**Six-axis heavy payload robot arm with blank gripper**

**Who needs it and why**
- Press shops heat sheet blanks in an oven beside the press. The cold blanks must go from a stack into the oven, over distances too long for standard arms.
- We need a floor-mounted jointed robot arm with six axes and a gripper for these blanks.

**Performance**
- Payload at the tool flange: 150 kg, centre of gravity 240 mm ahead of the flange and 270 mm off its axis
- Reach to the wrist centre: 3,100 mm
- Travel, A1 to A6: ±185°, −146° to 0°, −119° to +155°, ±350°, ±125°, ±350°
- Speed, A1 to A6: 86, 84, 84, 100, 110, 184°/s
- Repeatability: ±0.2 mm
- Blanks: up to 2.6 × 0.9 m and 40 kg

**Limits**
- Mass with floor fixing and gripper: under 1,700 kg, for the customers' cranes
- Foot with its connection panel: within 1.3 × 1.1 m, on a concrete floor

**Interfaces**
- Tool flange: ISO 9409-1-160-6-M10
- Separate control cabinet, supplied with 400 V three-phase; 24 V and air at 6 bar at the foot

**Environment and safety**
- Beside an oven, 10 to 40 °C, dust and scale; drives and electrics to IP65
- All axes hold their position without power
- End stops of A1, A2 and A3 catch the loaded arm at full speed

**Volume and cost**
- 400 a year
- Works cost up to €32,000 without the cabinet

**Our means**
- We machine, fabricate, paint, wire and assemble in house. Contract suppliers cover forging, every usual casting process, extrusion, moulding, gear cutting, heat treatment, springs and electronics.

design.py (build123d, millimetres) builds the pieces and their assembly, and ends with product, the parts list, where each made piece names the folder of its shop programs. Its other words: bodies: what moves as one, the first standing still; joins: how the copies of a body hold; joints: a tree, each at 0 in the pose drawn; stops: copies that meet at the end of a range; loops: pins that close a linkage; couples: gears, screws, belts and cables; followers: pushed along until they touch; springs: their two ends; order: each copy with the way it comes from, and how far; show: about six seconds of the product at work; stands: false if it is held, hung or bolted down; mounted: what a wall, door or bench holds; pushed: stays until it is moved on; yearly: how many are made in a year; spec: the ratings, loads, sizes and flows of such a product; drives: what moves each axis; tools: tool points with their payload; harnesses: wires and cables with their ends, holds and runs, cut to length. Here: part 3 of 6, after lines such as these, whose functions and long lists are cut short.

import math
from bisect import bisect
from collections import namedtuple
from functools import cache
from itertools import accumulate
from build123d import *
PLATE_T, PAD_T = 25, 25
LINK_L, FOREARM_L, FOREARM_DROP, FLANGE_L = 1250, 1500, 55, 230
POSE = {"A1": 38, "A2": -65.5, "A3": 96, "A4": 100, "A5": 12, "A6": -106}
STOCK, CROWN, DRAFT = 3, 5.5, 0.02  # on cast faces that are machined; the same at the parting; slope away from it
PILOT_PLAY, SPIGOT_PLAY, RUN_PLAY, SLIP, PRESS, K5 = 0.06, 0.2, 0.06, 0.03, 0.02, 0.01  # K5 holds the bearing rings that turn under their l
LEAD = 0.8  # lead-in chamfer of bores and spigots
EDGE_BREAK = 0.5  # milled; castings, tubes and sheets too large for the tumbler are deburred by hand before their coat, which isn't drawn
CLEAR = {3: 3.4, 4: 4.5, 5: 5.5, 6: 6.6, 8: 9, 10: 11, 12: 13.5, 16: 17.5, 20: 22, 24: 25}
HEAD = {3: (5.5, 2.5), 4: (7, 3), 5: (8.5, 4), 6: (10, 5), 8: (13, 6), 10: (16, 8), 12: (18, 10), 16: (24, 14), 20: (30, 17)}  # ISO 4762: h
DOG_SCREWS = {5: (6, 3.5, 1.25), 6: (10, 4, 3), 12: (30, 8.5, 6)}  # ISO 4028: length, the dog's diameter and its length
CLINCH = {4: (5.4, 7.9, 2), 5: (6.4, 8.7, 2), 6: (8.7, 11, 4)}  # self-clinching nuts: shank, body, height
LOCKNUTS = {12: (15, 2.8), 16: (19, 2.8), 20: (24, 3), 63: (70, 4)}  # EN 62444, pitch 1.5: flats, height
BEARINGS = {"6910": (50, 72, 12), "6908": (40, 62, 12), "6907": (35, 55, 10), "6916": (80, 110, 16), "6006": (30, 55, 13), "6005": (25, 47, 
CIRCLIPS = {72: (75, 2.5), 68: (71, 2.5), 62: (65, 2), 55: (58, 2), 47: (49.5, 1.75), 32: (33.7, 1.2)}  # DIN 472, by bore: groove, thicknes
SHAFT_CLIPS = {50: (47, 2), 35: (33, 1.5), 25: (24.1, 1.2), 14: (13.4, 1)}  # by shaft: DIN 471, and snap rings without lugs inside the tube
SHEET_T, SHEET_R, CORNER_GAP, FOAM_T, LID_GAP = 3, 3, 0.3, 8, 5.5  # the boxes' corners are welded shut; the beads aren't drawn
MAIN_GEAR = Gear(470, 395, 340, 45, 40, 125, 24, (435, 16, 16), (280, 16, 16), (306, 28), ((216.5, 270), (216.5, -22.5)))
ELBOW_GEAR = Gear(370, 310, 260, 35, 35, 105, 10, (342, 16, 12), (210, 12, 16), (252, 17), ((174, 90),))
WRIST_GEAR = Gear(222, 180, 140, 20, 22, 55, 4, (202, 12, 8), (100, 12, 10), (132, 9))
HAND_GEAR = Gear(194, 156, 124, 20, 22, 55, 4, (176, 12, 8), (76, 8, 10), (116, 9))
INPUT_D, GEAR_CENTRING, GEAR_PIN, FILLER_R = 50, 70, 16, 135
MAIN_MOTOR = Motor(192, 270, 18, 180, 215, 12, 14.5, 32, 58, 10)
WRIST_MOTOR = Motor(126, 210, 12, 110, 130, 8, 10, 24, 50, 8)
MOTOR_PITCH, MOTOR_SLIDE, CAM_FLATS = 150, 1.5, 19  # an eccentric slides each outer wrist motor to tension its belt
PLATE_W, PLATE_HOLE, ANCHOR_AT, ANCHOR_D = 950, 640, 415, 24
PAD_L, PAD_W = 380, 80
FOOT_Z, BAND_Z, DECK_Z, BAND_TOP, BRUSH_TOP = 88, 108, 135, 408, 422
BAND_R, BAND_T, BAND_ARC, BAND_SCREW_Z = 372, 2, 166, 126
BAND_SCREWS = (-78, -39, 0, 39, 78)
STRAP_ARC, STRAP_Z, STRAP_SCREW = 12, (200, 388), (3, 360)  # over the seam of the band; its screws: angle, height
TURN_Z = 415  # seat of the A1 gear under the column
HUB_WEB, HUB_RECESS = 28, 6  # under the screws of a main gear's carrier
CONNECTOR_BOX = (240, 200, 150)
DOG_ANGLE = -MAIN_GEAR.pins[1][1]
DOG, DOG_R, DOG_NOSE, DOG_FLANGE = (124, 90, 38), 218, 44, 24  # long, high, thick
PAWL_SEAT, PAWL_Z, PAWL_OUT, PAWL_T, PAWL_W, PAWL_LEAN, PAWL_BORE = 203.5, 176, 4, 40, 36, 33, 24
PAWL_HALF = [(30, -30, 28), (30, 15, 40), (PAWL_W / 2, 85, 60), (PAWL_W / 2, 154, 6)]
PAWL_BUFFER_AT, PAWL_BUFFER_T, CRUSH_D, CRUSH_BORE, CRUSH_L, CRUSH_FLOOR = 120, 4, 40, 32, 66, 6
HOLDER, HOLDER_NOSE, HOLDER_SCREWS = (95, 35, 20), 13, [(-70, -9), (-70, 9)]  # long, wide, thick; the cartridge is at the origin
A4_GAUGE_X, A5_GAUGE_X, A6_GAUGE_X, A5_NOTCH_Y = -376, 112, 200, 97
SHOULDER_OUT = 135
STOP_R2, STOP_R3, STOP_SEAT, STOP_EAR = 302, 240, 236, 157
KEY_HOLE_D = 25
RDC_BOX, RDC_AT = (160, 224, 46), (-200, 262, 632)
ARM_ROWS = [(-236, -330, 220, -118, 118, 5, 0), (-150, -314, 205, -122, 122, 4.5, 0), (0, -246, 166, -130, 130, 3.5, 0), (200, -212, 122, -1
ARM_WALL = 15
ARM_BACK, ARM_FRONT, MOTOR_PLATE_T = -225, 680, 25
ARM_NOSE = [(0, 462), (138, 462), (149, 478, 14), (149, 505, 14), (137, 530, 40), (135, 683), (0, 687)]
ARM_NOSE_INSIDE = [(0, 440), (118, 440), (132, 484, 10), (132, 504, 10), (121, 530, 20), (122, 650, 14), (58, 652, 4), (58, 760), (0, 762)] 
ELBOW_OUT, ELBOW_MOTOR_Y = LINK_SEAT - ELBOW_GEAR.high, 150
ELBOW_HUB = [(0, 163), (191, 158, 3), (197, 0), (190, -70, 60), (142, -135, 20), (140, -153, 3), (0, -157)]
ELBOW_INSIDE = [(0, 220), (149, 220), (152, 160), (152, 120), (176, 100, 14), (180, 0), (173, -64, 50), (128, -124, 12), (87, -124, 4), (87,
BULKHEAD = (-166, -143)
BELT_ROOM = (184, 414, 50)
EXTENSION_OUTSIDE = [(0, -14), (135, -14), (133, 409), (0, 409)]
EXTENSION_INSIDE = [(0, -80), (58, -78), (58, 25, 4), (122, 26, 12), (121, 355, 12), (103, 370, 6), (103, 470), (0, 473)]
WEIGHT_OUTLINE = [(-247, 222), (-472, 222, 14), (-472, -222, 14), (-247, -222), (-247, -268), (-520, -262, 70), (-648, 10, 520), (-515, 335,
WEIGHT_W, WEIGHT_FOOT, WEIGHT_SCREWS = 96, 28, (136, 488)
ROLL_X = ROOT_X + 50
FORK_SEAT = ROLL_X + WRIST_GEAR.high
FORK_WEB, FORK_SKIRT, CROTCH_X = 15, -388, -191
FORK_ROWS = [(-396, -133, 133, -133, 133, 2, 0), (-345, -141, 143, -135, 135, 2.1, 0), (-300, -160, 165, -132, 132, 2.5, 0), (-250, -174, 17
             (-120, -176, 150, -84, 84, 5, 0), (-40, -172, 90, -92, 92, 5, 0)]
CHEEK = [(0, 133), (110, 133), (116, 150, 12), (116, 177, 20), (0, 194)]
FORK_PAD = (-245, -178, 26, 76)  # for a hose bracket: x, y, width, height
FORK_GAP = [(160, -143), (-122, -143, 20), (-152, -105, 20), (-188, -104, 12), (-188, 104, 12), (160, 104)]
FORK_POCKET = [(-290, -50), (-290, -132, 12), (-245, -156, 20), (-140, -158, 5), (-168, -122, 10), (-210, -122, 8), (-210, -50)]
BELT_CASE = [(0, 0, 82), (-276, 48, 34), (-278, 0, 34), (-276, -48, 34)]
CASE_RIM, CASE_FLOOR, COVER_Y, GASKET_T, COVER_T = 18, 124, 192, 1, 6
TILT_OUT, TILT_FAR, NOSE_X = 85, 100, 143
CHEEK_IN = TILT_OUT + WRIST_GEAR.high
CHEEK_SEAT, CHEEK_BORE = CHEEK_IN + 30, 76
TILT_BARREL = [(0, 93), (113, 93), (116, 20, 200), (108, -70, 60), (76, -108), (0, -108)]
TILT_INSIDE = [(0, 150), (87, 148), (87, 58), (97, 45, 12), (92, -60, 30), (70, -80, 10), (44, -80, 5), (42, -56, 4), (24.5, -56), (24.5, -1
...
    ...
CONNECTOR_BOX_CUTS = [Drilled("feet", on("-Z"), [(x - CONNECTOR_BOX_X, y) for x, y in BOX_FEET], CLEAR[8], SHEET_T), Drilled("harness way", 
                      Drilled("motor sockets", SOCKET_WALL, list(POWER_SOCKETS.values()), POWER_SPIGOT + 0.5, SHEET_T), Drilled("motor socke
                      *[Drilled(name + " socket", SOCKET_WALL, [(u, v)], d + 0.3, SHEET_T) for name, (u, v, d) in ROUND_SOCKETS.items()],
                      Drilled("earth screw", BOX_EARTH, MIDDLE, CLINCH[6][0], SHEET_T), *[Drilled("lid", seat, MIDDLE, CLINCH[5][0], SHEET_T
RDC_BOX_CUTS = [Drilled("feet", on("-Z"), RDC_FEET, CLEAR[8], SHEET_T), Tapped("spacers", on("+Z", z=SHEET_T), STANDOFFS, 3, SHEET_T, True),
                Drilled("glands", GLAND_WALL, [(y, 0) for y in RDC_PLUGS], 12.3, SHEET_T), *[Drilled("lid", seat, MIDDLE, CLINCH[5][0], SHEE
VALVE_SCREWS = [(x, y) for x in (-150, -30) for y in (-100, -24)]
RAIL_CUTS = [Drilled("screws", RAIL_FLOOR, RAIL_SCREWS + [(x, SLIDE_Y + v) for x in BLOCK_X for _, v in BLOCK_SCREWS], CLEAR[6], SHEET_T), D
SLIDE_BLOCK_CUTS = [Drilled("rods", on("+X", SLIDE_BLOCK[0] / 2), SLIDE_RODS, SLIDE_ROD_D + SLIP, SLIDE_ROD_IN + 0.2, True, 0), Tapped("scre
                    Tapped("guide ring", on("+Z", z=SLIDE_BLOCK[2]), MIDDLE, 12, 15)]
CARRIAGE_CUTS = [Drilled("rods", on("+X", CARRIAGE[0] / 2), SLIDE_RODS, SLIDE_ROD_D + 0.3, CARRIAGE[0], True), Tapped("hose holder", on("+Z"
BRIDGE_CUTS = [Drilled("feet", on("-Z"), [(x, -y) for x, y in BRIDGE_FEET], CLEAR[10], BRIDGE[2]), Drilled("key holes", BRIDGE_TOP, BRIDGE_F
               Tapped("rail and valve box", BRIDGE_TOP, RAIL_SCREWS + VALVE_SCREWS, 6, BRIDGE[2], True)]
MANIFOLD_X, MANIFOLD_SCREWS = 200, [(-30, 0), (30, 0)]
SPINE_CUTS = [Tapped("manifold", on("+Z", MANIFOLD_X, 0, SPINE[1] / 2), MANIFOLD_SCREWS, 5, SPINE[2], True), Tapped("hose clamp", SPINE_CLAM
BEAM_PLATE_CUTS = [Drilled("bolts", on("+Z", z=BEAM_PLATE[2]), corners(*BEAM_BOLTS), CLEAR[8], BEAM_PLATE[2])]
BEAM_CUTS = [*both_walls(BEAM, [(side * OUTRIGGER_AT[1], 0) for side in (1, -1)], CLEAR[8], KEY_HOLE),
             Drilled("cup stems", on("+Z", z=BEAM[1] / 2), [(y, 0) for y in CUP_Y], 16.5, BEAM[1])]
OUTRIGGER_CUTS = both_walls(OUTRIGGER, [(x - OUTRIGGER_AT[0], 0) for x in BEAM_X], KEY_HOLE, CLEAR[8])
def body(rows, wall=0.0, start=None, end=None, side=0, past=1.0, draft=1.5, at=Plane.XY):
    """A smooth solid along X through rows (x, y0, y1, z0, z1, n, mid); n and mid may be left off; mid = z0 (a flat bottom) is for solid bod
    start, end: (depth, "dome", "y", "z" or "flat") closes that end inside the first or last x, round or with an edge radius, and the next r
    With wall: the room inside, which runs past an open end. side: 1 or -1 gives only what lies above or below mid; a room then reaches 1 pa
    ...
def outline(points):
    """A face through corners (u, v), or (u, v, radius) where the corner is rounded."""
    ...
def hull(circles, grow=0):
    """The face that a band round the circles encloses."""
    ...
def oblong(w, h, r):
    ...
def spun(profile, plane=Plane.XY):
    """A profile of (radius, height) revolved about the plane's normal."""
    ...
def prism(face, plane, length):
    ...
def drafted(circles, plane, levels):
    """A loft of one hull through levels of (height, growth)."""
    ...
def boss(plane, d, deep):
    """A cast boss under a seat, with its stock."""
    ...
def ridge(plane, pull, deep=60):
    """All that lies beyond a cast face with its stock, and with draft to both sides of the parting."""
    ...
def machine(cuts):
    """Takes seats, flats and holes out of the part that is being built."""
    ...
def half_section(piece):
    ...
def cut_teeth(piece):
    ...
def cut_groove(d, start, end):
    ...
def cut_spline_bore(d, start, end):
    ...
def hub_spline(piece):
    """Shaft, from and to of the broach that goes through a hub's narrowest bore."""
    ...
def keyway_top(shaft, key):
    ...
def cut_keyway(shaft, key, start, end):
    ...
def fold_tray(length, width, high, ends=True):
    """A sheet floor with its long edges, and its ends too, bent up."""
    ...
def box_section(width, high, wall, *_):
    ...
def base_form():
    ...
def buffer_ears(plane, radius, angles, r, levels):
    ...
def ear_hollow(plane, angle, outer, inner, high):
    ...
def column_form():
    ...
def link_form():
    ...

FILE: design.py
@cache
def arm_form():
    along = on("+X", z=-FOREARM_DROP)
    ears = [on("-Y", x, 0, z) for x, z in (polar(STOP_R3, a) for a in A3_BUFFERS)]
    with BuildPart() as form:
        add(body(ARM_ROWS, at=Plane.XZ))
        add(ridge(BACK_FACE, (0, 1, 0)), mode=Mode.SUBTRACT)
        add(spun(ARM_NOSE, along))
        add(spun(ELBOW_HUB, Plane.XZ))
        add(buffer_ears(Plane.XZ, STOP_R3, A3_BUFFERS, 40, [(-24, -12), (-12, 0), (0, 4), (ELBOW_OUT + STOCK, 0)]))
        add([spun([(0, 145), (18, 145, 3), (20, 165), (0, 165)], ear) for ear in ears], mode=Mode.SUBTRACT)
        add(boss(Plane(DECK), 34, 22))
        rib = [(BRIDGE_FEET[0][0] + u, v - 21, 4) for u, v in corners(26, 40)]
        add(DECK * drafted(rib, Plane.XZ, [(-62, -1), (0, 1), (62, -1)]))
        add([boss(seat, 34, 32) for seat in ARM_CLAMPS])
        add([boss(ARM_EYE.offset(-STOCK), 36, 32), boss(ARM_BOSS.offset(-STOCK), 34, 14)])
        add(drafted([(650, 0, 14), (560, 0, 14)], on("-Y", z=-FOREARM_DROP), [(126, 8), (142, 0)]))
    with BuildPart() as room:
        add(body(ARM_ROWS, ARM_WALL, at=Plane.XZ))
        add(prism(outline(corners(800, 800)), along.offset(BULKHEAD[1]), -200), mode=Mode.SUBTRACT)
        add(spun(ARM_NOSE_INSIDE, along))
        add(spun(ELBOW_INSIDE, Plane.XZ) - prism(outline(corners(216, 800)), along.offset(BULKHEAD[1] + 1), -200))
        add(ear_hollow(Plane.XZ, A3_BUFFERS[1], STOP_R3, 160, 104))
        add([spun([(0, 97), (17, 97, 3), (34, 126), (35, 140), (0, 140)], ear) for ear in ears], mode=Mode.SUBTRACT)
        add(prism(oblong(*BELT_ROOM), along.offset(BULKHEAD[0]), -130))
        add(spun([(0, -180), (30, -180), (30, -130), (0, -130)], along))
    return form.part, [room.part]


@cache
def extension_form():
    with BuildPart() as form:
        add(spun(EXTENSION_OUTSIDE))
        add([ridge(face, (0, 1, 0)) for face in (on("-Z", z=-5), EXTENSION_END)], mode=Mode.SUBTRACT)
    return form.part, [spun(EXTENSION_INSIDE)]


@cache
def weight_form():
    with BuildPart() as form:
        extrude(Plane.XZ * outline(WEIGHT_OUTLINE), WEIGHT_W / 2, both=True, taper=2)
        fillet([edge for edge in form.edges() if abs(edge.center().Y) > WEIGHT_W / 2 - 1 and edge.center().X < WEIGHT_X - 10], 10)
        for side in (1, -1):
            foot = [(WEIGHT_X - WEIGHT_FOOT / 2 + u, side * (WEIGHT_SCREWS[1] / 2 + 1) + v, 6) for u, v in corners(WEIGHT_FOOT - 6, 36)]
            add(drafted(foot, Plane.XZ, [(-88, 0), (0, 3), (88, 0)]))
    return form.part, []


def parted_pad(x, y, w, deep, high):
    """A pad across the parting z = 0, with draft to both sides."""
    return drafted([(x + u, y + v, 3) for u, v in corners(w - 6, deep - 6)], Plane.XY, [(-high / 2, -high * DRAFT), (0, 0), (high / 2, -high * DRAFT)])


@cache
def fork_form():
    along = on("+X")
    with BuildPart() as form:
        add(body(FORK_ROWS))
        add(spun(CHEEK, Plane.XZ))
        add(drafted(BELT_CASE, on("+Y"), [(96, 0), (125, 7), (165, 6), (COVER_Y, 0), (COVER_Y + 8, -1)]))
        add([parted_pad(A5_GAUGE_X - 10, A5_GAUGE.origin.Y + STOCK - 10, 44, 20, 24), parted_pad(FORK_PAD[0], FORK_PAD[1] - STOCK + 8, FORK_PAD[2], 16, FORK_PAD[3])])
        add([ridge(face, (0, 0, 1)) for face in (on("-X", FORK_SKIRT), on("+Y", y=COVER_Y))], mode=Mode.SUBTRACT)
    with BuildPart() as gap:
        add(prism(outline(FORK_GAP), Plane.XY.offset(-150), 300))
        add(spun([(0, CHEEK_IN - STOCK), (61, CHEEK_IN - STOCK), (65, 144), (0, 144)], Plane.XZ), mode=Mode.SUBTRACT)
        add(spun([(0, 120), (34, 120), (34, CHEEK_SEAT + STOCK), (59, CHEEK_SEAT + STOCK, 3), (59, 220), (0, 222)], Plane.XZ))
    with BuildPart() as room:
        add(spun([(0, FORK_SEAT + FORK_WEB + STOCK), (116, FORK_SEAT + FORK_WEB + STOCK, 10), (102, -254, 20), (75, -234, 10), (73, -208), (70, -204), (70, -188), (0, -188)], along))
        add(prism(outline(FORK_POCKET), Plane.XY.offset(-52), 104))
        add(prism(oblong(91, 108, 14), on("+Y", -245.5), 100))
        add(prism(oblong(94, 126, 14), on("+Y", -244, 94), 56))
        add(prism(hull(BELT_CASE, -CASE_RIM), on("+Y", y=CASE_FLOOR + STOCK), 130))
        add(spun([(0, 104), (48, 104), (48, 140), (0, 140)], on("+Y")))
    skirt = spun([(0, -460), (116, -457), (116, FORK_SEAT - 8, 8), (0, FORK_SEAT - 8)], along)
    return form.part, [gap.part, room.part, skirt]


@cache
def tilt_form():
    with BuildPart() as form:
        add(spun(TILT_BARREL, Plane.XZ))
        add(spun(TILT_NOSE, on("+X")))
        add([ridge(face, (0, 0, 1)) for face in (A6_SEAT, on("+Y", y=TILT_FAR))], mode=Mode.SUBTRACT)
        add(ridge(A5_SEAT, (0, 0, 1)) & ridge(on("-X", 119), (0, 0, 1), 300), mode=Mode.SUBTRACT)
        add(parted_pad(A6_GAUGE_X + HOLDER_SCREWS[0][0], A6_HOLDER.origin.Y - STOCK + 8, 26, 16, 40))
    with BuildPart() as room:
        add(spun(TILT_INSIDE, Plane.XZ))
        add(spun(TILT_NOSE_INSIDE, on("+X")))
    return form.part, [room.part]


@cache
def foot_form():
    with BuildPart() as form:
        add(drafted([(0, 0, 52), (48, -40, 8), (48, 40, 8)], Plane.XZ, [(-FOOT_W / 2 - STOCK, -4), (-28, -1), (0, 0), (28, -1), (FOOT_W / 2 + STOCK, -4)]))
        add(drafted([(50 + u, v, 6) for u, v in corners(18, 92)], Plane.XZ, [(-52, 0), (0, 2), (52, 0)]))
    return form.part, []


def casting(form, cuts):
    """A casting as it leaves the machines."""
    outside, cores = form
    with BuildPart() as piece:
        add(outside)
        for core in cores:
            add(core, mode=Mode.SUBTRACT, clean=False)
        machine(cuts)
    return piece.part


def make_base():
    return casting(base_form(), [*BASE_CUTS, DECK_DRAINS])


def make_column():
    return casting(column_form(), COLUMN_CUTS)


def make_link_arm():
    return casting(link_form(), LINK_CUTS)


def make_arm_housing():
    return casting(arm_form(), [*ARM_CUTS, BULKHEAD_GROOVE])


def make_arm_extension():
    return casting(extension_form(), [*EXTENSION_CUTS, WEB_FACE])


def make_counterweight():
    return casting(weight_form(), [*WEIGHT_CUTS, WEIGHT_SEATS, WEIGHT_EYEBOLT])


def make_wrist_fork():
    return casting(fork_form(), [*FORK_CUTS, CHEEK_FACE])


def make_tilt_housing():
    return casting(tilt_form(), TILT_CUTS)


def make_cylinder_foot():
    return casting(foot_form(), [*FOOT_CUTS, FOOT_GROOVE])


# ================================================================ turned pieces
def turned(piece, cuts=(), teeth=False, keyway=None, grooves=(), inner_grooves=(), splined_bore=False):
    """A turned piece with its holes, belt teeth, keyway (shaft, key, from, to), and grooves (diameter, from, to)."""
    with BuildPart() as made:
        revolve(half_section(piece), Axis.Z)
        if teeth:
            cut_teeth(piece)
        if keyway:
            cut_keyway(*keyway)
        if splined_bore:
            cut_spline_bore(*hub_spline(piece))
        for size in grooves:
            cut_groove(*size)
        for size in inner_grooves:
            add(ring(0, *size), mode=Mode.SUBTRACT)
        machine(cuts)
    return made.part


MOTOR_PULLEY_KEYWAY = (WRIST_MOTOR.shaft, WRIST_MOTOR.key + KEYWAY_PLAY, *MOTOR_PULLEY.inside[0][1:])

A6_COUPLING_KEYWAY = (WRIST_MOTOR.shaft, WRIST_MOTOR.key + KEYWAY_PLAY, A6_COUPLING.inside[0][1], -204)
TILT_PULLEY_KEYWAY = (BEARINGS["6002"][0], 5, *A5_TILT_PULLEY.inside[0][1:])
ELBOW_COUPLING_KEYWAY = (MAIN_MOTOR.shaft, MAIN_MOTOR.key, *ELBOW_COUPLING.inside[0][1:])


def make_wrist_root():
    return turned(WRIST_ROOT, [*ROOT_CUTS, ROOT_NOTCH])


def make_tool_flange():
    return turned(TOOL_FLANGE, [*FLANGE_CUTS, FLANGE_NOTCH])


def make_gripper_adapter():
    return turned(ADAPTER, ADAPTER_CUTS)


def make_bearing_cap():
    return turned(BEARING_CAP, CAP_CUTS)


def make_centring_cap():
    return turned(CENTRING_CAP)


def make_bearing_sleeve():
    return turned(BEARING_SLEEVE, SLEEVE_CUTS, grooves=[SLEEVE_GROOVE])


def make_motor_pulley():
    return turned(MOTOR_PULLEY, teeth=True, keyway=MOTOR_PULLEY_KEYWAY)


def make_a4_rear_pulley():
    return turned(A4_REAR_PULLEY, lock_threads("A4 rear"), teeth=True, grooves=[CLIP_GROOVES["Rear hub"]], inner_grooves=[CLIP_GROOVES["Rear pulley"]], splined_bore=True)


def make_a5_rear_pulley():
    return turned(A5_REAR_PULLEY, lock_threads("A5 rear"), teeth=True, splined_bore=True)


def make_a6_coupling():
    return turned(A6_COUPLING, A6_COUPLING_CUTS, keyway=A6_COUPLING_KEYWAY)


def make_a5_front_pulley():
    return turned(A5_FRONT_PULLEY, teeth=True, grooves=[CLIP_GROOVES["Front hub"]], splined_bore=True)


def make_a6_front_pulley():
    return turned(A6_FRONT_PULLEY, A6_FRONT_PULLEY_CUTS, teeth=True, splined_bore=True)


def make_a5_tilt_pulley():
    return turned(A5_TILT_PULLEY, teeth=True, keyway=TILT_PULLEY_KEYWAY)


def make_a6_tilt_pulley():
    return turned(A6_TILT_PULLEY, lock_holes("bevel") + spline_slots(*BEVEL_SPLINE), teeth=True, inner_grooves=[CLIP_GROOVES["Tilt pulley"]])


def make_elbow_coupling():
    return turned(ELBOW_COUPLING, ELBOW_COUPLING_CUTS, keyway=ELBOW_COUPLING_KEYWAY)


def make_pivot_pin():
    return turned(PIVOT_PIN, PIVOT_PIN_CUTS, grooves=[PIVOT_GROOVE])


def make_clevis_pin():
    return turned(CLEVIS_PIN, CLEVIS_PIN_CUTS)


def make_stop_pin():
    return turned(STOP_PIN)


def make_elbow_stop_pin():
    return turned(ELBOW_STOP_PIN)


def make_crush_cup():
    return turned(CRUSH_CUP)


def make_cross_shaft():
    return turned(CROSS_SHAFT, CROSS_SHAFT_CUTS + spline_slots(*CROSS_SPLINE))


def steady_bush(axis):
    """The bush on a long shaft, and the grooves of its O-rings."""
    shaft, tube, half = LONG_SHAFTS[axis][0], LONG_SHAFTS[f"A{int(axis[1]) - 1}"][1], BUSH_L[axis] / 2
    grooves = [(tube - 2 * (BUSH_CORD - BUSH_SQUEEZE), *sorted(side * (half - z) for z in BUSH_GROOVE)) for side in (-1, 1)]
    return Round([(tube - BUSH_PLAY, -half, half)], [(shaft + BUSH_RUN, -half, half)]), grooves


(A5_BUSH, A5_BUSH_GROOVES), (A6_BUSH, A6_BUSH_GROOVES) = map(steady_bush, BUSH_L)


def make_a5_steady_bush():
    return turned(A5_BUSH, grooves=A5_BUSH_GROOVES)


def make_a6_steady_bush():
    return turned(A6_BUSH, grooves=A6_BUSH_GROOVES)


def make_piston():
    return turned(PISTON, grooves=[PISTON_GROOVE])


def make_rod_gland():
    return turned(ROD_GLAND, grooves=[GLAND_GROOVE], inner_grooves=(SEAL_GROOVE, WIPER_GROOVE))


def make_pawl_pin():
    return turned(PAWL_PIN)


def make_zero_post():
    return turned(ZERO_POST, ZERO_POST_CUTS)


def make_wrist_dowel():
    d, length = WRIST_DOWEL
    with BuildPart() as pin:
        add(turned(Round([(d - PRESS, 0, DOWEL_IN), (d + K5, DOWEL_IN + 1, length)])))
        for side in (1, -1):
            relief = [(DIAMOND_LAND / 2, d / 2), (DIAMOND_W / 2, 0), (DIAMOND_LAND / 2, -d / 2), (d, -d / 2), (d, d / 2)]
            add(prism(outline([(side * x, side * y) for x, y in relief]), Plane.XY, DOWEL_IN + 0.5), mode=Mode.SUBTRACT)
    return pin.part


def make_zero_pin():
    return turned(ZERO_PIN, ZERO_PIN_CUTS)


def make_steady_plate():
    return turned(STEADY_PLATE, STEADY_CUTS, inner_grooves=[CLIP_GROOVES["Steady"]])


# ================================================================ sawn pieces
def ring(bore, d, start, end):
    return spun([(bore / 2, start), (d / 2, start), (d / 2, end), (bore / 2, end)])


def sawn_round(d, bore, start, end, cuts=()):
    with BuildPart() as bar:
        add(ring(bore, d, start, end))
        machine(cuts)
    return bar.part


def led_in(d, start, end, side):
    """(radius, z) along a shaft (side 1) or a bore (-1) with a lead-in at each end."""
    deep, long = SHAFT_LEAD
    return [(d / 2 - side * deep, start), (d / 2, start + long), (d / 2, end - long), (d / 2 - side * deep, end)] if d else [(0, start), (0, end)]


def long_shaft(axis):
    d, bore, *span = LONG_SHAFTS[axis]
    with BuildPart() as shaft:
        revolve(Plane.XZ * outline(led_in(d, *span, 1) + led_in(bore, *span, -1)[::-1]), Axis.Z)
        for clip in bush_clips(axis):
            cut_groove(*clip_groove(SHAFT_CLIPS, *clip))
        machine(LONG_SHAFT_CUTS[axis] + LONG_SHAFT_SLOTS[axis])
    return shaft.part


def make_a4_shaft():
    return long_shaft("A4")


def make_a5_shaft():
    return long_shaft("A5")


def make_a6_shaft():
    return long_shaft("A6")


def make_elbow_shaft():
    return sawn_round(*ELBOW_SHAFT, ELBOW_SHAFT_CUTS)


SLIDE_ROD = (SLIDE_ROD_D, 0, SLIDE_X[0] - SLIDE_ROD_IN, SLIDE_X[1] + SLIDE_ROD_IN)


def make_slide_rod():
    return sawn_round(*SLIDE_ROD)


def make_return_spring():
    return sawn_round(RETURN_D, RETURN_D - 2 * RETURN_WIRE, 0, RETURN_FITTED)


def make_cylinder_barrel():
    with BuildPart() as barrel:
        revolve(Plane.XZ * outline([*BORE_CONTOUR, *[(BARREL_D / 2, z) for z in BARREL_X[::-1]]]), Axis.Z)
    return barrel.part


def make_piston_rod():
    with BuildPart() as rod:
        revolve(Plane.XZ * outline([(0, 0), *ROD_CONTOUR, (0, ROD_L)]), Axis.Z)
        cut_groove(*ROD_GROOVE)
        machine(ROD_CUTS)
    return rod.part


def sawn_box(size, cuts, middle=(0, 0, 0)):
    """A box section along X."""
    with BuildPart() as tube:
        extrude(on("+X", *middle) * box_section(*size), size[3] / 2, both=True)
        machine(cuts)
    return tube.part


def make_bridge():
    return sawn_box(BRIDGE, BRIDGE_CUTS, (BRIDGE_X, 0, BRIDGE[1] / 2))


def make_gripper_beam():
    return sawn_box(BEAM, BEAM_CUTS)


def make_gripper_outrigger():
    return sawn_box(OUTRIGGER, OUTRIGGER_CUTS)


def make_gripper_spine():
    with BuildPart() as spine:
        extrude(on("+X", -SPINE[1]) * box_section(*SPINE), SPINE[3] + SPINE[1], dir=(1, 0, 0))
        split(bisect_by=Plane.YZ.rotated((0, CRANK, 0)))
        machine(SPINE_CUTS)
    return spine.part


# ================================================================ milled and flat pieces
def plate(face, start, end, cuts=(), broken=()):
    """broken: the heights at which its outline is chamfered."""
    with BuildPart() as made:
        extrude(Pos(0, 0, start) * face, end - start, dir=(0, 0, 1))
        for z in broken:
            chamfer(made.faces().filter_by_position(Axis.Z, z - 0.1, z + 0.1)[0].outer_wire().edges(), EDGE_BREAK)
        machine(cuts)
    return made.part


def pierced(face, d, points):
    return face - [Pos(*p) * Face(Wire.make_circle(d / 2)) for p in points]


def make_motor_plate():
    return plate(hull(MOTOR_PLATE_OUTLINE), 0, MOTOR_PLATE_T, MOTOR_PLATE_CUTS, broken=(0, MOTOR_PLATE_T))


def make_roller_carrier():
    return plate(hull(CARRIER_OUTLINE), -CARRIER_T / 2, CARRIER_T / 2, CARRIER_CUTS)


def make_cylinder_head():
    return plate(hull(HEAD_OUTLINE), *HEAD_X, HEAD_CUTS)


def make_rod_eye():
    return plate(hull(EYE_OUTLINE), -EYE_W / 2, EYE_W / 2, [*EYE_CUTS, EYE_GROOVE])


def make_stop_dog():
    return plate(hull(DOG_OUTLINE), -DOG[2] / 2, DOG[2] / 2, DOG_CUTS)


def make_gland_retainer():
    return plate(pierced(pierced(oblong(RETAINER_W, RETAINER_W, 14), GLAND_D + 1, MIDDLE), CLEAR[12], TIE_RODS), 0, RETAINER_T)


def make_sleeve_shim():
    return plate(pierced(pierced(Face(Wire.make_circle(max(BEARING_SLEEVE.outside)[0] / 2)), SLEEVE_PILOT + 1, MIDDLE), CLEAR[SLEEVE_RING[2]], circle_of(*SLEEVE_RING)), 0, SHIM_T)


def make_gauge_holder():
    return plate(Pos(HOLDER_NOSE - HOLDER[0] / 2, 0) * outline(corners(*HOLDER[:2])), 0, HOLDER[2], HOLDER_CUTS)


def make_pressure_ring():
    d, bore, *span = PRESSURE_RING
    return plate(pierced(pierced(Face(Wire.make_circle(d / 2)), bore, MIDDLE), HARD_WASHER[1], circle_of(*WRIST_GEAR.out)), *span)


def make_slide_block():
    return plate(outline(corners(*SLIDE_BLOCK[:2])), 0, SLIDE_BLOCK[2], SLIDE_BLOCK_CUTS)


def make_hose_carriage():
    return plate(outline(corners(*CARRIAGE[:2])), CARRIAGE_Z, CARRIAGE_Z + CARRIAGE[2], CARRIAGE_CUTS)


def make_beam_plate():
    return plate(oblong(*BEAM_PLATE[:2], 10), 0, BEAM_PLATE[2], BEAM_PLATE_CUTS)


def floor_plate_blank():
    return pierced(oblong(PLATE_W, PLATE_W, 10), PLATE_HOLE, MIDDLE)


def make_floor_plate():
    return plate(floor_plate_blank(), 0, PLATE_T, PLATE_CUTS)


def make_base_pad():
    return plate(oblong(PAD_W, PAD_L, 10), 0, PAD_T, PAD_CUTS)


def make_belt_cover():
    return plate(pierced(hull(BELT_CASE), CLEAR[6], COVER_SCREWS), 0, COVER_T)


def make_cover_gasket():
    return plate(pierced(hull(BELT_CASE) - hull(BELT_CASE, -CASE_RIM), CLEAR[6], COVER_SCREWS), 0, GASKET_T)


def make_pulley_disc():
    return sawn_round(*PULLEY_DISC)


def make_pulley_flange():
    return sawn_round(*PULLEY_FLANGE)


def pawl_blank():
    return outline(PAWL_HALF + [(-u, *rest) for u, *rest in PAWL_HALF[::-1]])


def make_stop_pawl():
    return plate(pawl_blank(), 0, PAWL_T, PAWL_CUTS)


# ================================================================ bent sheet
def folded(size, cuts, ends=True):
    with BuildPart() as sheet:
        fold_tray(*size, ends)
        machine(cuts)
    return sheet.part


def make_connector_box():
    return folded(CONNECTOR_BOX, CONNECTOR_BOX_CUTS)


def make_connector_box_lid():
    return folded(lid_size(CONNECTOR_BOX), lid_cuts(CONNECTOR_BOX), ends=False)


def make_resolver_box():
    return folded(RDC_BOX, RDC_BOX_CUTS)


def make_resolver_box_lid():
    return folded(lid_size(RDC_BOX), lid_cuts(RDC_BOX), ends=False)


def make_hose_rail():
    return folded(RAIL, RAIL_CUTS, ends=False)


def make_band():
    with BuildPart() as band:
        with BuildSketch(Plane.XZ.rotated((0, 0, -BAND_ARC / 2))), Locations((BAND_R, BAND_Z + 1)):
            Rectangle(BAND_T, BAND_TOP - BAND_Z - 1, align=Align.MIN)
        revolve(axis=Axis.Z, revolution_arc=BAND_ARC)
        machine([Drilled("screw", radial(BAND_R + BAND_T, a, BAND_SCREW_Z), MIDDLE, 7, BAND_T + 1) for a in BAND_SCREWS])
        machine([Drilled("strap nut", radial(BAND_R + BAND_T, a, STRAP_SCREW[1]), MIDDLE, CLINCH[6][0], BAND_T + 1) for a in STRAP_NUTS])
    return band.part


def make_band_strap():
    with BuildPart() as strap:
        with BuildSketch(Plane.XZ.rotated((0, 0, -STRAP_ARC / 2))), Locations((BAND_R + BAND_T, STRAP_Z[0])):
            Rectangle(BAND_T, STRAP_Z[1] - STRAP_Z[0], align=Align.MIN)
        revolve(axis=Axis.Z, revolution_arc=STRAP_ARC)
        machine([Drilled("screw", seat, MIDDLE, 7, BAND_T + 1) for seat in STRAP_SEATS])
    return strap.part


def make_resolver_board():
    return plate(pierced(pierced(outline(corners(*BOARD)), 3.2, BOARD_HOLES), 3, SOCKET_PEGS), 0, BOARD_T)


# ================================================================ bought drives
def revolved(*profile):
    with BuildPart() as part:
        add(spun(list(profile)))
    return part.part


def gear_stations(gear):
    """Inside a cycloidal gear: its bore's radius, where the carrier starts, where the case ends, and from and to of both main bearings."""
    start, end, wide = gear.cover - gear.back + 2, gear.high - 12, gear.race[1]
    return gear.spigot / 2 - gear.spigot // 24, start, end, [(start + 3, start + 3 + wide), (end - 9 - wide, end - 9)]


def gear_threads(gear):
    return [ring_tapped("output", on("+Z", z=gear.high), gear.out, 2 * gear.out[2])]


GEAR_MOTOR_THREADS = [Tapped("motor", on("-Z", z=-MAIN_GEAR.back), circle_of(MAIN_MOTOR.circle, 4), 12, MAIN_GEAR.cover, True)]
GEAR_PORTS = {MAIN_GEAR: [Tapped("oil", on("-Z", 0, -FILLER_R, -MAIN_GEAR.back), MIDDLE, 16, MAIN_GEAR.cover, True, 1.5)],
              WRIST_GEAR: [Tapped("oil", radial(WRIST_GEAR.flange / 2, a, WRIST_GEAR.thick / 2), MIDDLE, 10, 41, True, 1) for a in (90, -90)]}


def make_gear_case(gear):
    bore, start, end, (first, second) = gear_stations(gear)
    outer, pins, way = (gear.spigot - PILOT_PLAY) / 2, gear.carrier / 2 + 1, INPUT_D / 2 + RUN_PLAY / 2
    with BuildPart() as case:
        add(spun([(way, -gear.back), (outer - 1, -gear.back), (outer, 1 - gear.back), (outer, 0), (gear.flange / 2, 0), (gear.flange / 2, gear.thick), (outer, gear.thick), (outer, end), (bore, end),
                  (bore, second[0]), (pins, second[0]), (pins, first[1]), (bore, first[1]), (bore, start - 2), (way, start - 2)]))
        machine([ring_drilled("case", on("-Z"), gear.ring, gear.thick), *GEAR_PORTS.get(gear, ()), *[Drilled("pin", on("+Z", z=gear.thick), [polar(*pin)], GEAR_PIN + PRESS, gear.thick) for pin in gear.pins]])
        if gear is MAIN_GEAR:
            machine([Seat("motor pilot", on("-Z", z=5 - gear.back), MAIN_MOTOR.pilot, 5, mouth=5), *GEAR_MOTOR_THREADS])
    return case.part


def make_gear_carrier(gear):
    _, start, _, races = gear_stations(gear)
    r, way = (gear.carrier - PILOT_PLAY) / 2, INPUT_D / 2 + RUN_PLAY / 2
    with BuildPart() as carrier:
        add(spun([(way, start), (r, start), (r, gear.high - 1), (r - 1, gear.high), (way, gear.high)]))
        add([ring(gear.race[0], gear.flange, *race) for race in races] + [ring(0, INPUT_D + 9, 9.95, 20.05)], mode=Mode.SUBTRACT)
        machine(gear_threads(gear))
        if gear is WRIST_GEAR:
            machine([Seat("centring", on("+Z", z=gear.high - 4), GEAR_CENTRING, 4, mouth=4), Drilled("dowels", on("+Z", z=gear.high), WRIST_DOWELS, WRIST_DOWEL[0] + PRESS, DOWEL_IN + 0.5, True)])
    return carrier.part


def make_gear_bearing(gear):
    bore, _, _, ((start, end), _) = gear_stations(gear)
    return sawn_round(2 * bore, gear.race[0] + RUN_PLAY, 0.03, end - start - 0.03)


def make_gear_seal(gear):
    bore, _, end, _ = gear_stations(gear)
    return sawn_round(2 * bore, gear.carrier - 0.15 * (2 * bore - gear.carrier), end - 7, end)


def make_gear_input(axis, gear):
    """The pinion or eccentric shaft that comes with a gear."""
    start = {"A4": A4_INPUT_START}.get(axis, 6 * (gear.flange > 300) - gear.back)
    with BuildPart() as shaft:
        add([ring(0, INPUT_D, start, 45), ring(0, INPUT_D + 8, 10, 20)])
        if axis in ("A4", "A5"):
            d, near, far = A4_INPUT_SPLINE if axis == "A4" else A5_INPUT_SPLINE
            r = (d + SLIP) / 2
            add([spun([(0, start), (r + LEAD, start), (r, start + LEAD), (r, near), (0, near)]), ring(0, d - 2, start, far)], mode=Mode.SUBTRACT)
            cut_spline_bore(d, near, far)
            if axis == "A4":
                add(ring(0, LONG_SHAFTS["A4"][1], start, 45), mode=Mode.SUBTRACT)
        elif axis == "A6":
            add([ring(0, 36, BEVEL_BACK - NOSE_X, start), ring(0, 25, 23 - NOSE_X, start)])
            machine(lock_holes("bevel", zero=NOSE_X) + spline_slots(*BEVEL_SPLINE, NOSE_X))
        else:
            d, key, floor = MAIN_MOTOR.shaft, MAIN_MOTOR.key, MAIN_MOTOR.shaft_l + 0.2 - gear.back
            add(ring(0, d + SLIP, start, floor), mode=Mode.SUBTRACT)
            cut_keyway(d, key, start, floor)
    return shaft.part


def motor_rooms(motor):
    """From and to of the rotor's, the brake's and the resolver's room."""
    return [(-0.62 * motor.long, -25), (-0.8 * motor.long, -0.68 * motor.long), (-0.95 * motor.long, -0.85 * motor.long)]


def motor_sockets(motor):
    """Mouths of the power and the resolver socket."""
    if motor is MAIN_MOTOR:
        return [on("-Z", x, 0, -motor.long - 20) for x in (-35, 35)]
    return [on("+Y", 0, motor.square / 2 + 20, z) for z in (-120, -170)]

def make_motor_stator(motor):
    half, nook = motor.square / 2, motor.circle / 2 * math.sqrt(0.5) - HEAD[motor.thread][0] / 2 - 3
    flank = [(half, nook - 5), (half - 5, nook), (nook, nook, 6), (nook, half - 5), (nook - 5, half)]
    fins = [(*tuple(Vector(p[0], p[1]).rotate(Axis.Z, a))[:2], *p[2:]) for a in (0, 90, 180, 270) for p in flank]
    with BuildPart() as stator:
        extrude(oblong(motor.square, motor.square, 12), motor.plate, dir=(0, 0, -1))
        extrude(outline(fins), motor.long, dir=(0, 0, -1))
        seam = outline(corners(motor.square + 2, motor.square + 2)) - outline(corners(motor.square - 3, motor.square - 3))
        extrude([Pos(0, 0, -round(part * motor.long)) * seam for part in (0.16, 0.68, 0.9)], 2, dir=(0, 0, 1), mode=Mode.SUBTRACT)  # end shield, brake housing and cap
        add(ring(0, motor.pilot - PILOT_PLAY, 0, 4))
        add([seat.location * ring(0, d, -21, 0) for seat, d in zip(motor_sockets(motor), (40 if motor is MAIN_MOTOR else 26, 20))])
        add(ring(0, motor.shaft + 8 + RUN_PLAY, 6 - motor.long, 4), mode=Mode.SUBTRACT)
        add([ring(0, 0.6 * motor.square, *room) for room in motor_rooms(motor)], mode=Mode.SUBTRACT)
        machine([Drilled("flange", on("+Z"), circle_of(motor.circle, 4), motor.hole, motor.plate)])
    return stator.part


def rotor_threads(motor):
    return [Tapped("shaft end", on("+Z", z=motor.shaft_l), MIDDLE, 8, 20)]


def make_motor_rotor(motor):
    start, end = motor_rooms(motor)[0]
    top = keyway_top(motor.shaft, motor.key) - 0.3
    with BuildPart() as rotor:
        add([ring(0, motor.shaft + 8, 8 - motor.long, 5), ring(0, motor.shaft - 0.02, 5, motor.shaft_l), ring(0, 0.6 * motor.square - 2, start + 0.05, end - 0.05)])
        with Locations((top / 2, 0, motor.shaft_l / 2 + 2)):
            Box(top, motor.key - 0.04, motor.shaft_l - 14)
        machine(rotor_threads(motor))
    return rotor.part


def make_motor_brake(motor):
    return sawn_round(0.6 * motor.square, motor.shaft + 9, *motor_rooms(motor)[1])


def make_motor_resolver(motor):
    return sawn_round(0.6 * motor.square, motor.shaft + 9, *motor_rooms(motor)[2])


def make_bevel_gear():
    """A mitre gear with its apex at the origin; a tooth stands on +X."""
    r = BEVEL_MODULE * BEVEL_TEETH / 2
    cone, bore = r * math.sqrt(2), (LOCKS["bevel"].shaft + SLIP) / 2
    toe, root = 1 - BEVEL_FACE / cone, 1.25 * BEVEL_MODULE * math.sqrt(0.5)
    flank = [(-1.45, 0.95), (-0.6, 0.89), (0, 0.74), (0.5, 0.56), (1, 0.33)]  # height and half thickness, in modules
    heel = [Vector(r + h * BEVEL_MODULE * math.sqrt(0.5), side * w * BEVEL_MODULE, r - h * BEVEL_MODULE * math.sqrt(0.5)) for side in (1, -1) for h, w in flank[::side]]
    tooth = Solid.make_loft([Wire.make_polygon([p * k for p in heel]) for k in (1, toe)], ruled=True)
    with BuildPart() as gear:
        add(spun([(bore - 1, (r + root) * toe - 0.4), ((r - root) * toe - 0.3, (r + root) * toe - 0.4), (r - root + 0.3, r + root + 0.4), (20, 40), (20, 52), (15.5, 52), (15.5, BEVEL_BACK),
                  (bore, BEVEL_BACK), (bore, BEVEL_SPLINE[2] - 3), (bore - 1, BEVEL_SPLINE[2] - 3)]))
        add([Rot(0, 0, k * 360 / BEVEL_TEETH) * tooth for k in range(BEVEL_TEETH)])
        cut_spline_bore(*BEVEL_SPLINE)
        machine(lock_threads("bevel"))
    return gear.part


def make_rear_belt():
    """A toothed belt from the shafts' axis to a motor on +Y; belts are drawn as their backs"""
    wheels = [(0, y, PULLEY_D[MOTOR_TEETH] / 2) for y in (0, MOTOR_PITCH)]
    return plate(hull(wheels, BELT_T) - hull(wheels, 0.02), -BELT_W / 2, BELT_W / 2)


def make_wrist_belt(axis):
    """From the pulley on A4 round two guide rollers to the pulley on A5, with a quarter twist in each span, which turns the teeth toward the roller."""
    (x, y), (roller_x, roller_y), r = WRIST_BELT[axis], ROLLER_AT[axis], (WRIST_PULLEY_D + BELT_T) / 2
    strap = outline(corners(WRIST_BELT_W, BELT_T - 0.04))

    def across(at, way, wide, twist=0):
        return Plane(at, Vector(wide).rotate(Axis((0, 0, 0), way), twist), way) * strap

    def span(start, end, wide, twist):
        start, end = Vector(start), Vector(end)
        way, steps = (end - start).normalized(), 6
        first, last = start + way * 10, end - way * 10
        twisted = [across(first + (last - first) * (k / steps), way, wide, twist * k / steps).outer_wire() for k in range(steps + 1)]
        return [Solid.extrude(across(start, way, wide), first - start), Solid.make_loft(twisted), Solid.extrude(across(last, way, wide, twist), end - last)]

    with BuildPart() as belt:
        add(Solid.revolve(across((x, 0, r), (0, 1, 0), (1, 0, 0)), 180, Axis.X))
        for side in (1, -1):
            add(span((x, 0, side * r), (x, roller_y, side * r), (1, 0, 0), -side * 90))
            add(Solid.revolve(across((x, roller_y, side * r), (0, 1, 0), (0, 0, 1)), 90, Axis((roller_x, roller_y, 0), (0, 0, -1))))
            add(span((roller_x, y, side * r), (0, y, side * r), (0, 0, 1), side * 90))
        add(Solid.revolve(across((0, y, r), (1, 0, 0), (0, 1, 0)), 180, Axis.Y))
    return belt.part


ROLLER_FOOT = (WRIST_PULLEY_D + BELT_T - CARRIER_T - ROLLER_W) / 2


def make_guide_roller():
    r, low, top = ROLLER_D / 2, ROLLER_FOOT, ROLLER_FOOT + ROLLER_W
    return revolved((8.03, low), (r + 2, low), (r + 2, low + 2), (r, low + 2), (r, top - 2), (r + 2, top - 2), (r + 2, top), (8.03, top))


def make_roller_sleeve():
    top, collar = ROLLER_SLEEVE_L, ROLLER_FOOT + ROLLER_W + 0.3
    with BuildPart() as sleeve:
        add([ring(0, 16, 0, top), ring(0, 20, 0, ROLLER_FOOT - 0.3), Pos(0, 0, collar) * hexagon(19, top - collar)])
        machine([Drilled("screw", on("+Z", ROLLER_THROW, 0, top), MIDDLE, 8.2, top)])
    return sleeve.part


def make_bearing(size):
    """The inner ring with its rolling bodies, and the outer ring with their track."""
    bore, d, wide = BEARINGS[size]
    race, track = (bore + share * (d - bore) for share in (0.32, 0.75))
    with BuildPart() as inner:
        add([turned(Round([(race, 0, wide)], [(bore, 0, wide)])), ring(race - 1, track, wide / 4, 0.75 * wide)])
    with BuildPart() as outer:
        add(turned(Round([(d, 0, wide)], [(race + RUN_PLAY, 0, wide)])))
        add(ring(0, track + RUN_PLAY, wide / 4 - SLIP, 0.75 * wide + SLIP), mode=Mode.SUBTRACT)
    return inner.part, outer.part


def make_eye_bearing():
    """Ball and outer ring."""
    bore, d, wide = EYE_BEARING
    with BuildPart() as ball:
        Sphere(EYE_BALL / 2)
        add(ring(bore, d, -EYE_BALL_W / 2, EYE_BALL_W / 2), mode=Mode.INTERSECT)
    with BuildPart() as race:
        add(ring(bore, d, -wide / 2, wide / 2))
        Sphere((EYE_BALL + RUN_PLAY) / 2, mode=Mode.SUBTRACT)
    return ball.part, race.part


# ================================================================ other bought parts
@cache
def make_screw(d, length):
    head, key = HEAD[d]
    with BuildPart() as screw:
        add(spun([(0, -length), (d / 2 - 0.5, -length), (d / 2, 0.5 - length), (d / 2, 0), (head / 2, 0), (head / 2, 0.9 * d), (head / 2 - 0.1 * d, d), (0, d)]))
        with BuildSketch(Plane.XY.offset(d)):
            RegularPolygon(key / 2, 6, major_radius=False)
        extrude(amount=-0.55 * d, mode=Mode.SUBTRACT)
    return screw.part


def hexagon(flats, high, *rounds, bore=0):
    """A hexagon on z = 0, with rounds (d, from, to) on its axis."""
    with BuildPart() as part:
        with BuildSketch():
            RegularPolygon(flats / 2, 6, major_radius=False)
        extrude(amount=high)
        for size in rounds:
            add(ring(0, *size))
        if bore:
            add(ring(0, bore, -100, 100), mode=Mode.SUBTRACT)
    return part.part


def make_dog_screw(d):
    """z = 0 is the shoulder, and the dog points to -z."""
    length, dog, reach = DOG_SCREWS[d]
    r, top = (dog - RUN_PLAY) / 2, length - reach
    with BuildPart() as screw:
        add(spun([(0, -reach), (r, -reach), (r, 0), (d / 2, 0), (d / 2, top - 0.5), (d / 2 - 0.5, top), (0, top)]))
        with BuildSketch(Plane.XY.offset(top)):
            RegularPolygon(d / 4, 6, major_radius=False)
        extrude(amount=-0.4 * d, mode=Mode.SUBTRACT)
    return screw.part


def make_taper_plug():
    with BuildPart() as plug:
        add(ring(0, 10, -8.5, -0.5))
        add(Pos(0, 0, -4.5) * hexagon(5, 4), mode=Mode.SUBTRACT)
    return plug.part


def make_clinch_nut(d):
    shank, outside, high = CLINCH[d]
    return revolved((d / 2, -0.9), (shank / 2, -0.9), (shank / 2, 0), (outside / 2, 0), (outside / 2, high), (d / 2, high))


def make_locknut(d):
    return hexagon(*LOCKNUTS[d], bore=d)


def make_circlip(bore):
    d, thick = CIRCLIPS[bore]
    with BuildPart() as clip:
        revolve(Plane.XZ * outline([(0.44 * bore, 0), (d / 2, 0), (d / 2, thick), (0.44 * bore, thick)]), Axis.Z, 325)
    return clip.part


def make_shaft_clip(shaft):
    d, thick = SHAFT_CLIPS[shaft]
    with BuildPart() as clip:
        revolve(Plane.XZ * outline([(d / 2, 0), (0.56 * shaft, 0), (0.56 * shaft, thick), (d / 2, thick)]), Axis.Z, 325)
    return clip.part


def make_end_cover():
    """A rubber-coated cup, open toward the oil."""
    r = INPUT_D / 2 + 0.15
    return revolved((0, 0), (0, -2), (r - 2, -2), (r - 2, -END_COVER_T), (r - 0.5, -END_COVER_T), (r, 1 - END_COVER_T), (r, 0))


def make_rod_seal():
    """A U-cup, open toward the oil."""
    (d, start, end), r = SEAL_GROOVE, ROD_D / 2
    lip = start + 1
    return revolved((r + 0.1, end), (r + 0.1, lip + 4), (r - 0.5, lip), (r + 1.2, lip), (r + 1.8, lip + 5), (d / 2 - 1.8, lip + 5), (d / 2 - 1.2, lip), (d / 2 + 0.4, lip), (d / 2, lip + 4), (d / 2, end))


def make_rod_wiper():
    d, start, end = WIPER_GROOVE
    return revolved((ROD_D / 2 + 0.5, start + 0.1), (d / 2, start + 0.1), (d / 2, end - 0.1), (ROD_D / 2 + 1.4, end - 0.1), (ROD_D / 2 + 0.6, end + 4), (ROD_D / 2 - 0.3, end + 4))


def make_shaft_seal(shaft, d, y):
    """The lip is toward the oil, at the low end."""
    r = shaft / 2
    return revolved((d / 2 + 0.1, y), (d / 2 + 0.1, y + 7), (r + 0.8, y + 7), (r - 0.4, y + 2), (r + 0.6, y + 1), (r + 2.2, y + 1), (r + 2.2, y + 5), (d / 2 - 1.5, y + 5), (d / 2 - 1.5, y))


def make_o_ring(groove):
    d, start, end = groove
    return Pos(0, 0, (start + end) / 2) * Torus((d + RING_CORD) / 2, RING_CORD / 2)


def make_bush_o_ring(grooves):
    return Torus((grooves[0][0] + BUSH_CORD) / 2, BUSH_CORD / 2)


def make_gauge_cartridge(reach):
    """Its sprung pin is drawn at rest."""
    return hexagon(19, 6, (12, -STUD_L, 0), (18, 6, 14), (8, 3 - reach, -STUD_L), (3, -reach, 3 - reach))


def make_pawl_buffer():
    r = CRUSH_BORE / 2
    return revolved((0, -10), (r - 1, -10), (r + 0.15, -8), (r + 0.15, 0), (CRUSH_D / 2, 0), (CRUSH_D / 2, PAWL_BUFFER_T, 1), (0, PAWL_BUFFER_T))


def make_hole_cap():
    r = KEY_HOLE_D / 2
    return revolved((0, 0), (r - 1.5, 0), (r - 1.5, -9), (r - 0.5, -9), (r + 0.15, -8), (r + 0.15, 0.3), (r + 2.5, 0.3), (r + 2.5, 1.8, 1), (0, 1.8))


def make_lid_seal(box):
    """A foam frame in a lid, which the box's four walls squeeze by a third."""
    with BuildPart() as seal:
        Box(box[0], box[1], FOAM_T, align=(Align.CENTER, Align.CENTER, Align.MIN))
        fillet(seal.edges().filter_by(Axis.X).group_by(Axis.Z)[0], SHEET_R)
        Box(box[0] - 16, box[1] - 16, 2 * FOAM_T, mode=Mode.SUBTRACT)
    return seal.part


SPACER_THREADS = [Tapped("board screw", on("+Z", z=STANDOFF_L), MIDDLE, 3, 7)]


def make_board_spacer():
    with BuildPart() as spacer:
        add(hexagon(5.5, STANDOFF_L, (3, -SHEET_T, 0)))
        machine(SPACER_THREADS)
    return spacer.part


def make_key(wide, high, length):
    return plate(oblong(wide - 0.02, length - 0.1, wide / 2 - 0.01), 0, high)


def make_hose_holder(hose, stem):
    """A hinged conduit holder on an M12 stud; the hose runs along X."""
    with BuildPart() as holder:
        add(hexagon(19, stem - hose / 2 - 4, (12, -STUD_L, 0)))
        add(spun([(hose / 2, -12), (hose / 2 + 2, -15), (hose / 2 + 8, -15, 2), (hose / 2 + 8, 15, 2), (hose / 2 + 2, 15), (hose / 2, 12)], on("+X", z=stem)))
    return holder.part


def make_tie_mount():
    """The hose lies along X, and the tie passes under the bridge."""
    with BuildPart() as mount:
        extrude(oblong(28, 28, 3), 2, dir=(0, 0, 1))
        extrude(oblong(14, 8, 1), MOUNT_H, dir=(0, 0, 1))
        with Locations((0, 0, 3.5)):
            Box(7, 10, 3, mode=Mode.SUBTRACT)
    return mount.part


def make_buffer(d, high, thread, stud):
    return revolved((0, -stud), (thread / 2, -stud), (thread / 2, 0), (d / 2, 0), (d / 2, high, 3), (0, high))


def make_brush_strip():
    inner, outer = BAND_R, BAND_R + BAND_T
    section = [(inner - 3, BAND_TOP - 16), (inner, BAND_TOP - 16), (inner, BAND_TOP), (outer, BAND_TOP), (outer, BAND_TOP - 16), (outer + 3, BAND_TOP - 16), (outer + 3, BAND_TOP + 4),
               (outer + 1, BAND_TOP + 4), (outer + 1, BRUSH_TOP), (inner - 1, BRUSH_TOP), (inner - 1, BAND_TOP + 4), (inner - 3, BAND_TOP + 4)]
    with BuildPart() as strip:
        revolve(Plane.XZ.rotated((0, 0, -BAND_ARC / 2)) * outline(section), Axis.Z, BAND_ARC)
    return strip.part


def make_accumulator():
    end = BOTTLE_L
    return revolved((4, -14), (10, -14), (10, 0), (18, 0), (18, 12), (50, 22, 30), (50, end - 4, 40), (10, end), (10, end + 8), (0, end + 8), (0, end - 10), (40, end - 12, 32), (40, 34, 22), (4, 24))


def make_suction_cup():
    """A bellows cup on a hollow, sprung M16 stem; z = 0 is the beam's underside."""
    return revolved((0, CUP_FITTING), (6, CUP_FITTING), (6, 70), (8, 70), (8, 0), (14, 0), (14, -45), (8, -45), (8, -80), (22, -84), (34, -94), (26, -102), (45, -120), (42, -120), (20, -103), (0, -100))


def make_main_motor_socket():
    with BuildPart() as socket:
        extrude(oblong(POWER_FLANGE, POWER_FLANGE, 5), 5, dir=(0, 0, 1))
        add([ring(0, POWER_SPIGOT, -12, 0), ring(34, 40, 5, 42)])
        machine([Drilled("screws", on("+Z", z=5), POWER_SCREWS, CLEAR[4], 5)])
    return socket.part


VALVE_PORTS = {"air": on("+X", VALVE_AT[0] + VALVE_BOX[0] / 2 + 15, -90, 45), "signal": on("+X", VALVE_AT[0] + VALVE_BOX[0] / 2 + 15, -40, 45), "out": on("-X", VALVE_AT[0] - VALVE_BOX[0] / 2 - 15, -62, 85)}


def make_valve_box():
    with BuildPart() as box:
        extrude(Pos(*VALVE_AT) * oblong(*VALVE_BOX[:2], 6), VALVE_BOX[2], dir=(0, 0, 1))
        chamfer(box.edges().group_by(Axis.Z)[-1], 3)
        seam = oblong(VALVE_BOX[0] + 2, VALVE_BOX[1] + 2, 7) - oblong(VALVE_BOX[0] - 2, VALVE_BOX[1] - 2, 5)
        add(prism(Pos(*VALVE_AT) * seam, Plane.XY.offset(VALVE_BOX[2] - VALVE_LID), 1.5), mode=Mode.SUBTRACT)
        add([port.location * ring(0, 20, -16, 0) for port in VALVE_PORTS.values()])
        add(VALVE_PORTS["out"].location * Pos(-32, 45) * ring(0, 32, -16, 45))  # silencer of the ejector
        machine([Seat("screw wells", on("+Z", z=8), 16, VALVE_BOX[2], points=VALVE_SCREWS), Drilled("screws", on("+Z", z=8), VALVE_SCREWS, CLEAR[6], 8)])
    return box.part


MANIFOLD_IN = on("+Z", 0, 0, 52)
MANIFOLD_PORTS = [on(side + "Y", x, int(side + "1") * 35, 22) for side in "-+" for x in (-45, -15, 15, 45)]


def make_manifold():
    with BuildPart() as block:
        Box(130, 46, 40, align=(Align.CENTER, Align.CENTER, Align.MIN))
        add([port.location * ring(0, 14, -13, 0) for port in [MANIFOLD_IN, *MANIFOLD_PORTS]])
        machine([Drilled("screws", on("+Z", z=40), MANIFOLD_SCREWS, CLEAR[5], 40)])
    return block.part


# ================================================================ places
def spots(frame, plane, points):
    return [frame * plane.location * Pos(*p) for p in points]


WORLD, ALONG_X, ALONG_Y = Location(), on("+X").location, on("+Y").location
EXTENSION = SHAFTS * on("+X", ARM_FRONT).location
CASES = {"A1": A1_SEAT.location, "A2": A2_SEAT.location, "A3": ARM * A3_SEAT.location, "A4": ROOT * on("+X", ROLL_X).location, "A5": TILT * A5_SEAT.location, "A6": TILT * A6_SEAT.location}
CARRIERS = {"A1": BASE * A1_SEAT.location, "A2": LINK * on("-Y", y=-SHOULDER_OUT).location, "A3": LINK * on("-Y", LINK_L, -ELBOW_OUT).location,
            "A4": FORK * on("+X", ROLL_X).location, "A5": FORK * A5_SEAT.location, "A6": FLANGE * on("+X", NOSE_X - FLANGE_L).location}
GEARS = {"A1": MAIN_GEAR, "A2": MAIN_GEAR, "A3": ELBOW_GEAR, "A4": WRIST_GEAR, "A5": WRIST_GEAR, "A6": HAND_GEAR}
RATIO = {"A1": 210, "A2": 210, "A3": 215, "A4": 165, "A5": 165, "A6": 98}
MAIN_MOTORS = [CASES["A1"] * Pos(0, 0, -MAIN_GEAR.back), CASES["A2"] * Pos(0, 0, -MAIN_GEAR.back), ARM * on("-Y", y=ELBOW_MOTOR_Y).location]
WRIST_MOTORS = [SHAFTS * on("+X", WEIGHT_X, 0, z).location * Rot(0, 0, -90) for _, z in MOTOR_PLACES]
SHAFT_FRAMES = {axis: SHAFTS * ALONG_X * Rot(0, 0, POSE["A4"] * (axis != "A4")) for axis in LONG_SHAFTS}
BEVELS = [TILT * ALONG_Y, TILT * ALONG_X * Rot(0, 0, 180 / BEVEL_TEETH)]
PAWL, STEADY = BASE * PAWL_PIVOT, EXTENSION * Pos(0, 0, EXTENSION_WEB)
STOPS = [*spots(WORLD, A2_STOP_SEAT, [polar(STOP_R2, a) for a in A2_BUFFERS]), *[LINK * seat.location for seat in STOP_SEATS], *spots(ARM, A3_SEAT, [polar(STOP_R3, a) for a in A3_BUFFERS])]
STOP_DOG = Rot(0, 0, DOG_ANGLE) * on("+X", DOG_R, 0, TURN_Z - MAIN_GEAR.thick).location
GAUGE_HOLDERS = [A1_HOLDER.location, TILT * A6_HOLDER.location]
SHORT_GAUGES = [*[place * Pos(0, 0, HOLDER[2]) for place in GAUGE_HOLDERS], FORK * A4_GAUGE.location, FORK * A5_GAUGE.location]
HUB_PORTS = {axis: CARRIERS[axis] * Pos(0, 0, GEARS[axis].high + HUB_WEB) for axis in ("A1", "A2", "A3")}
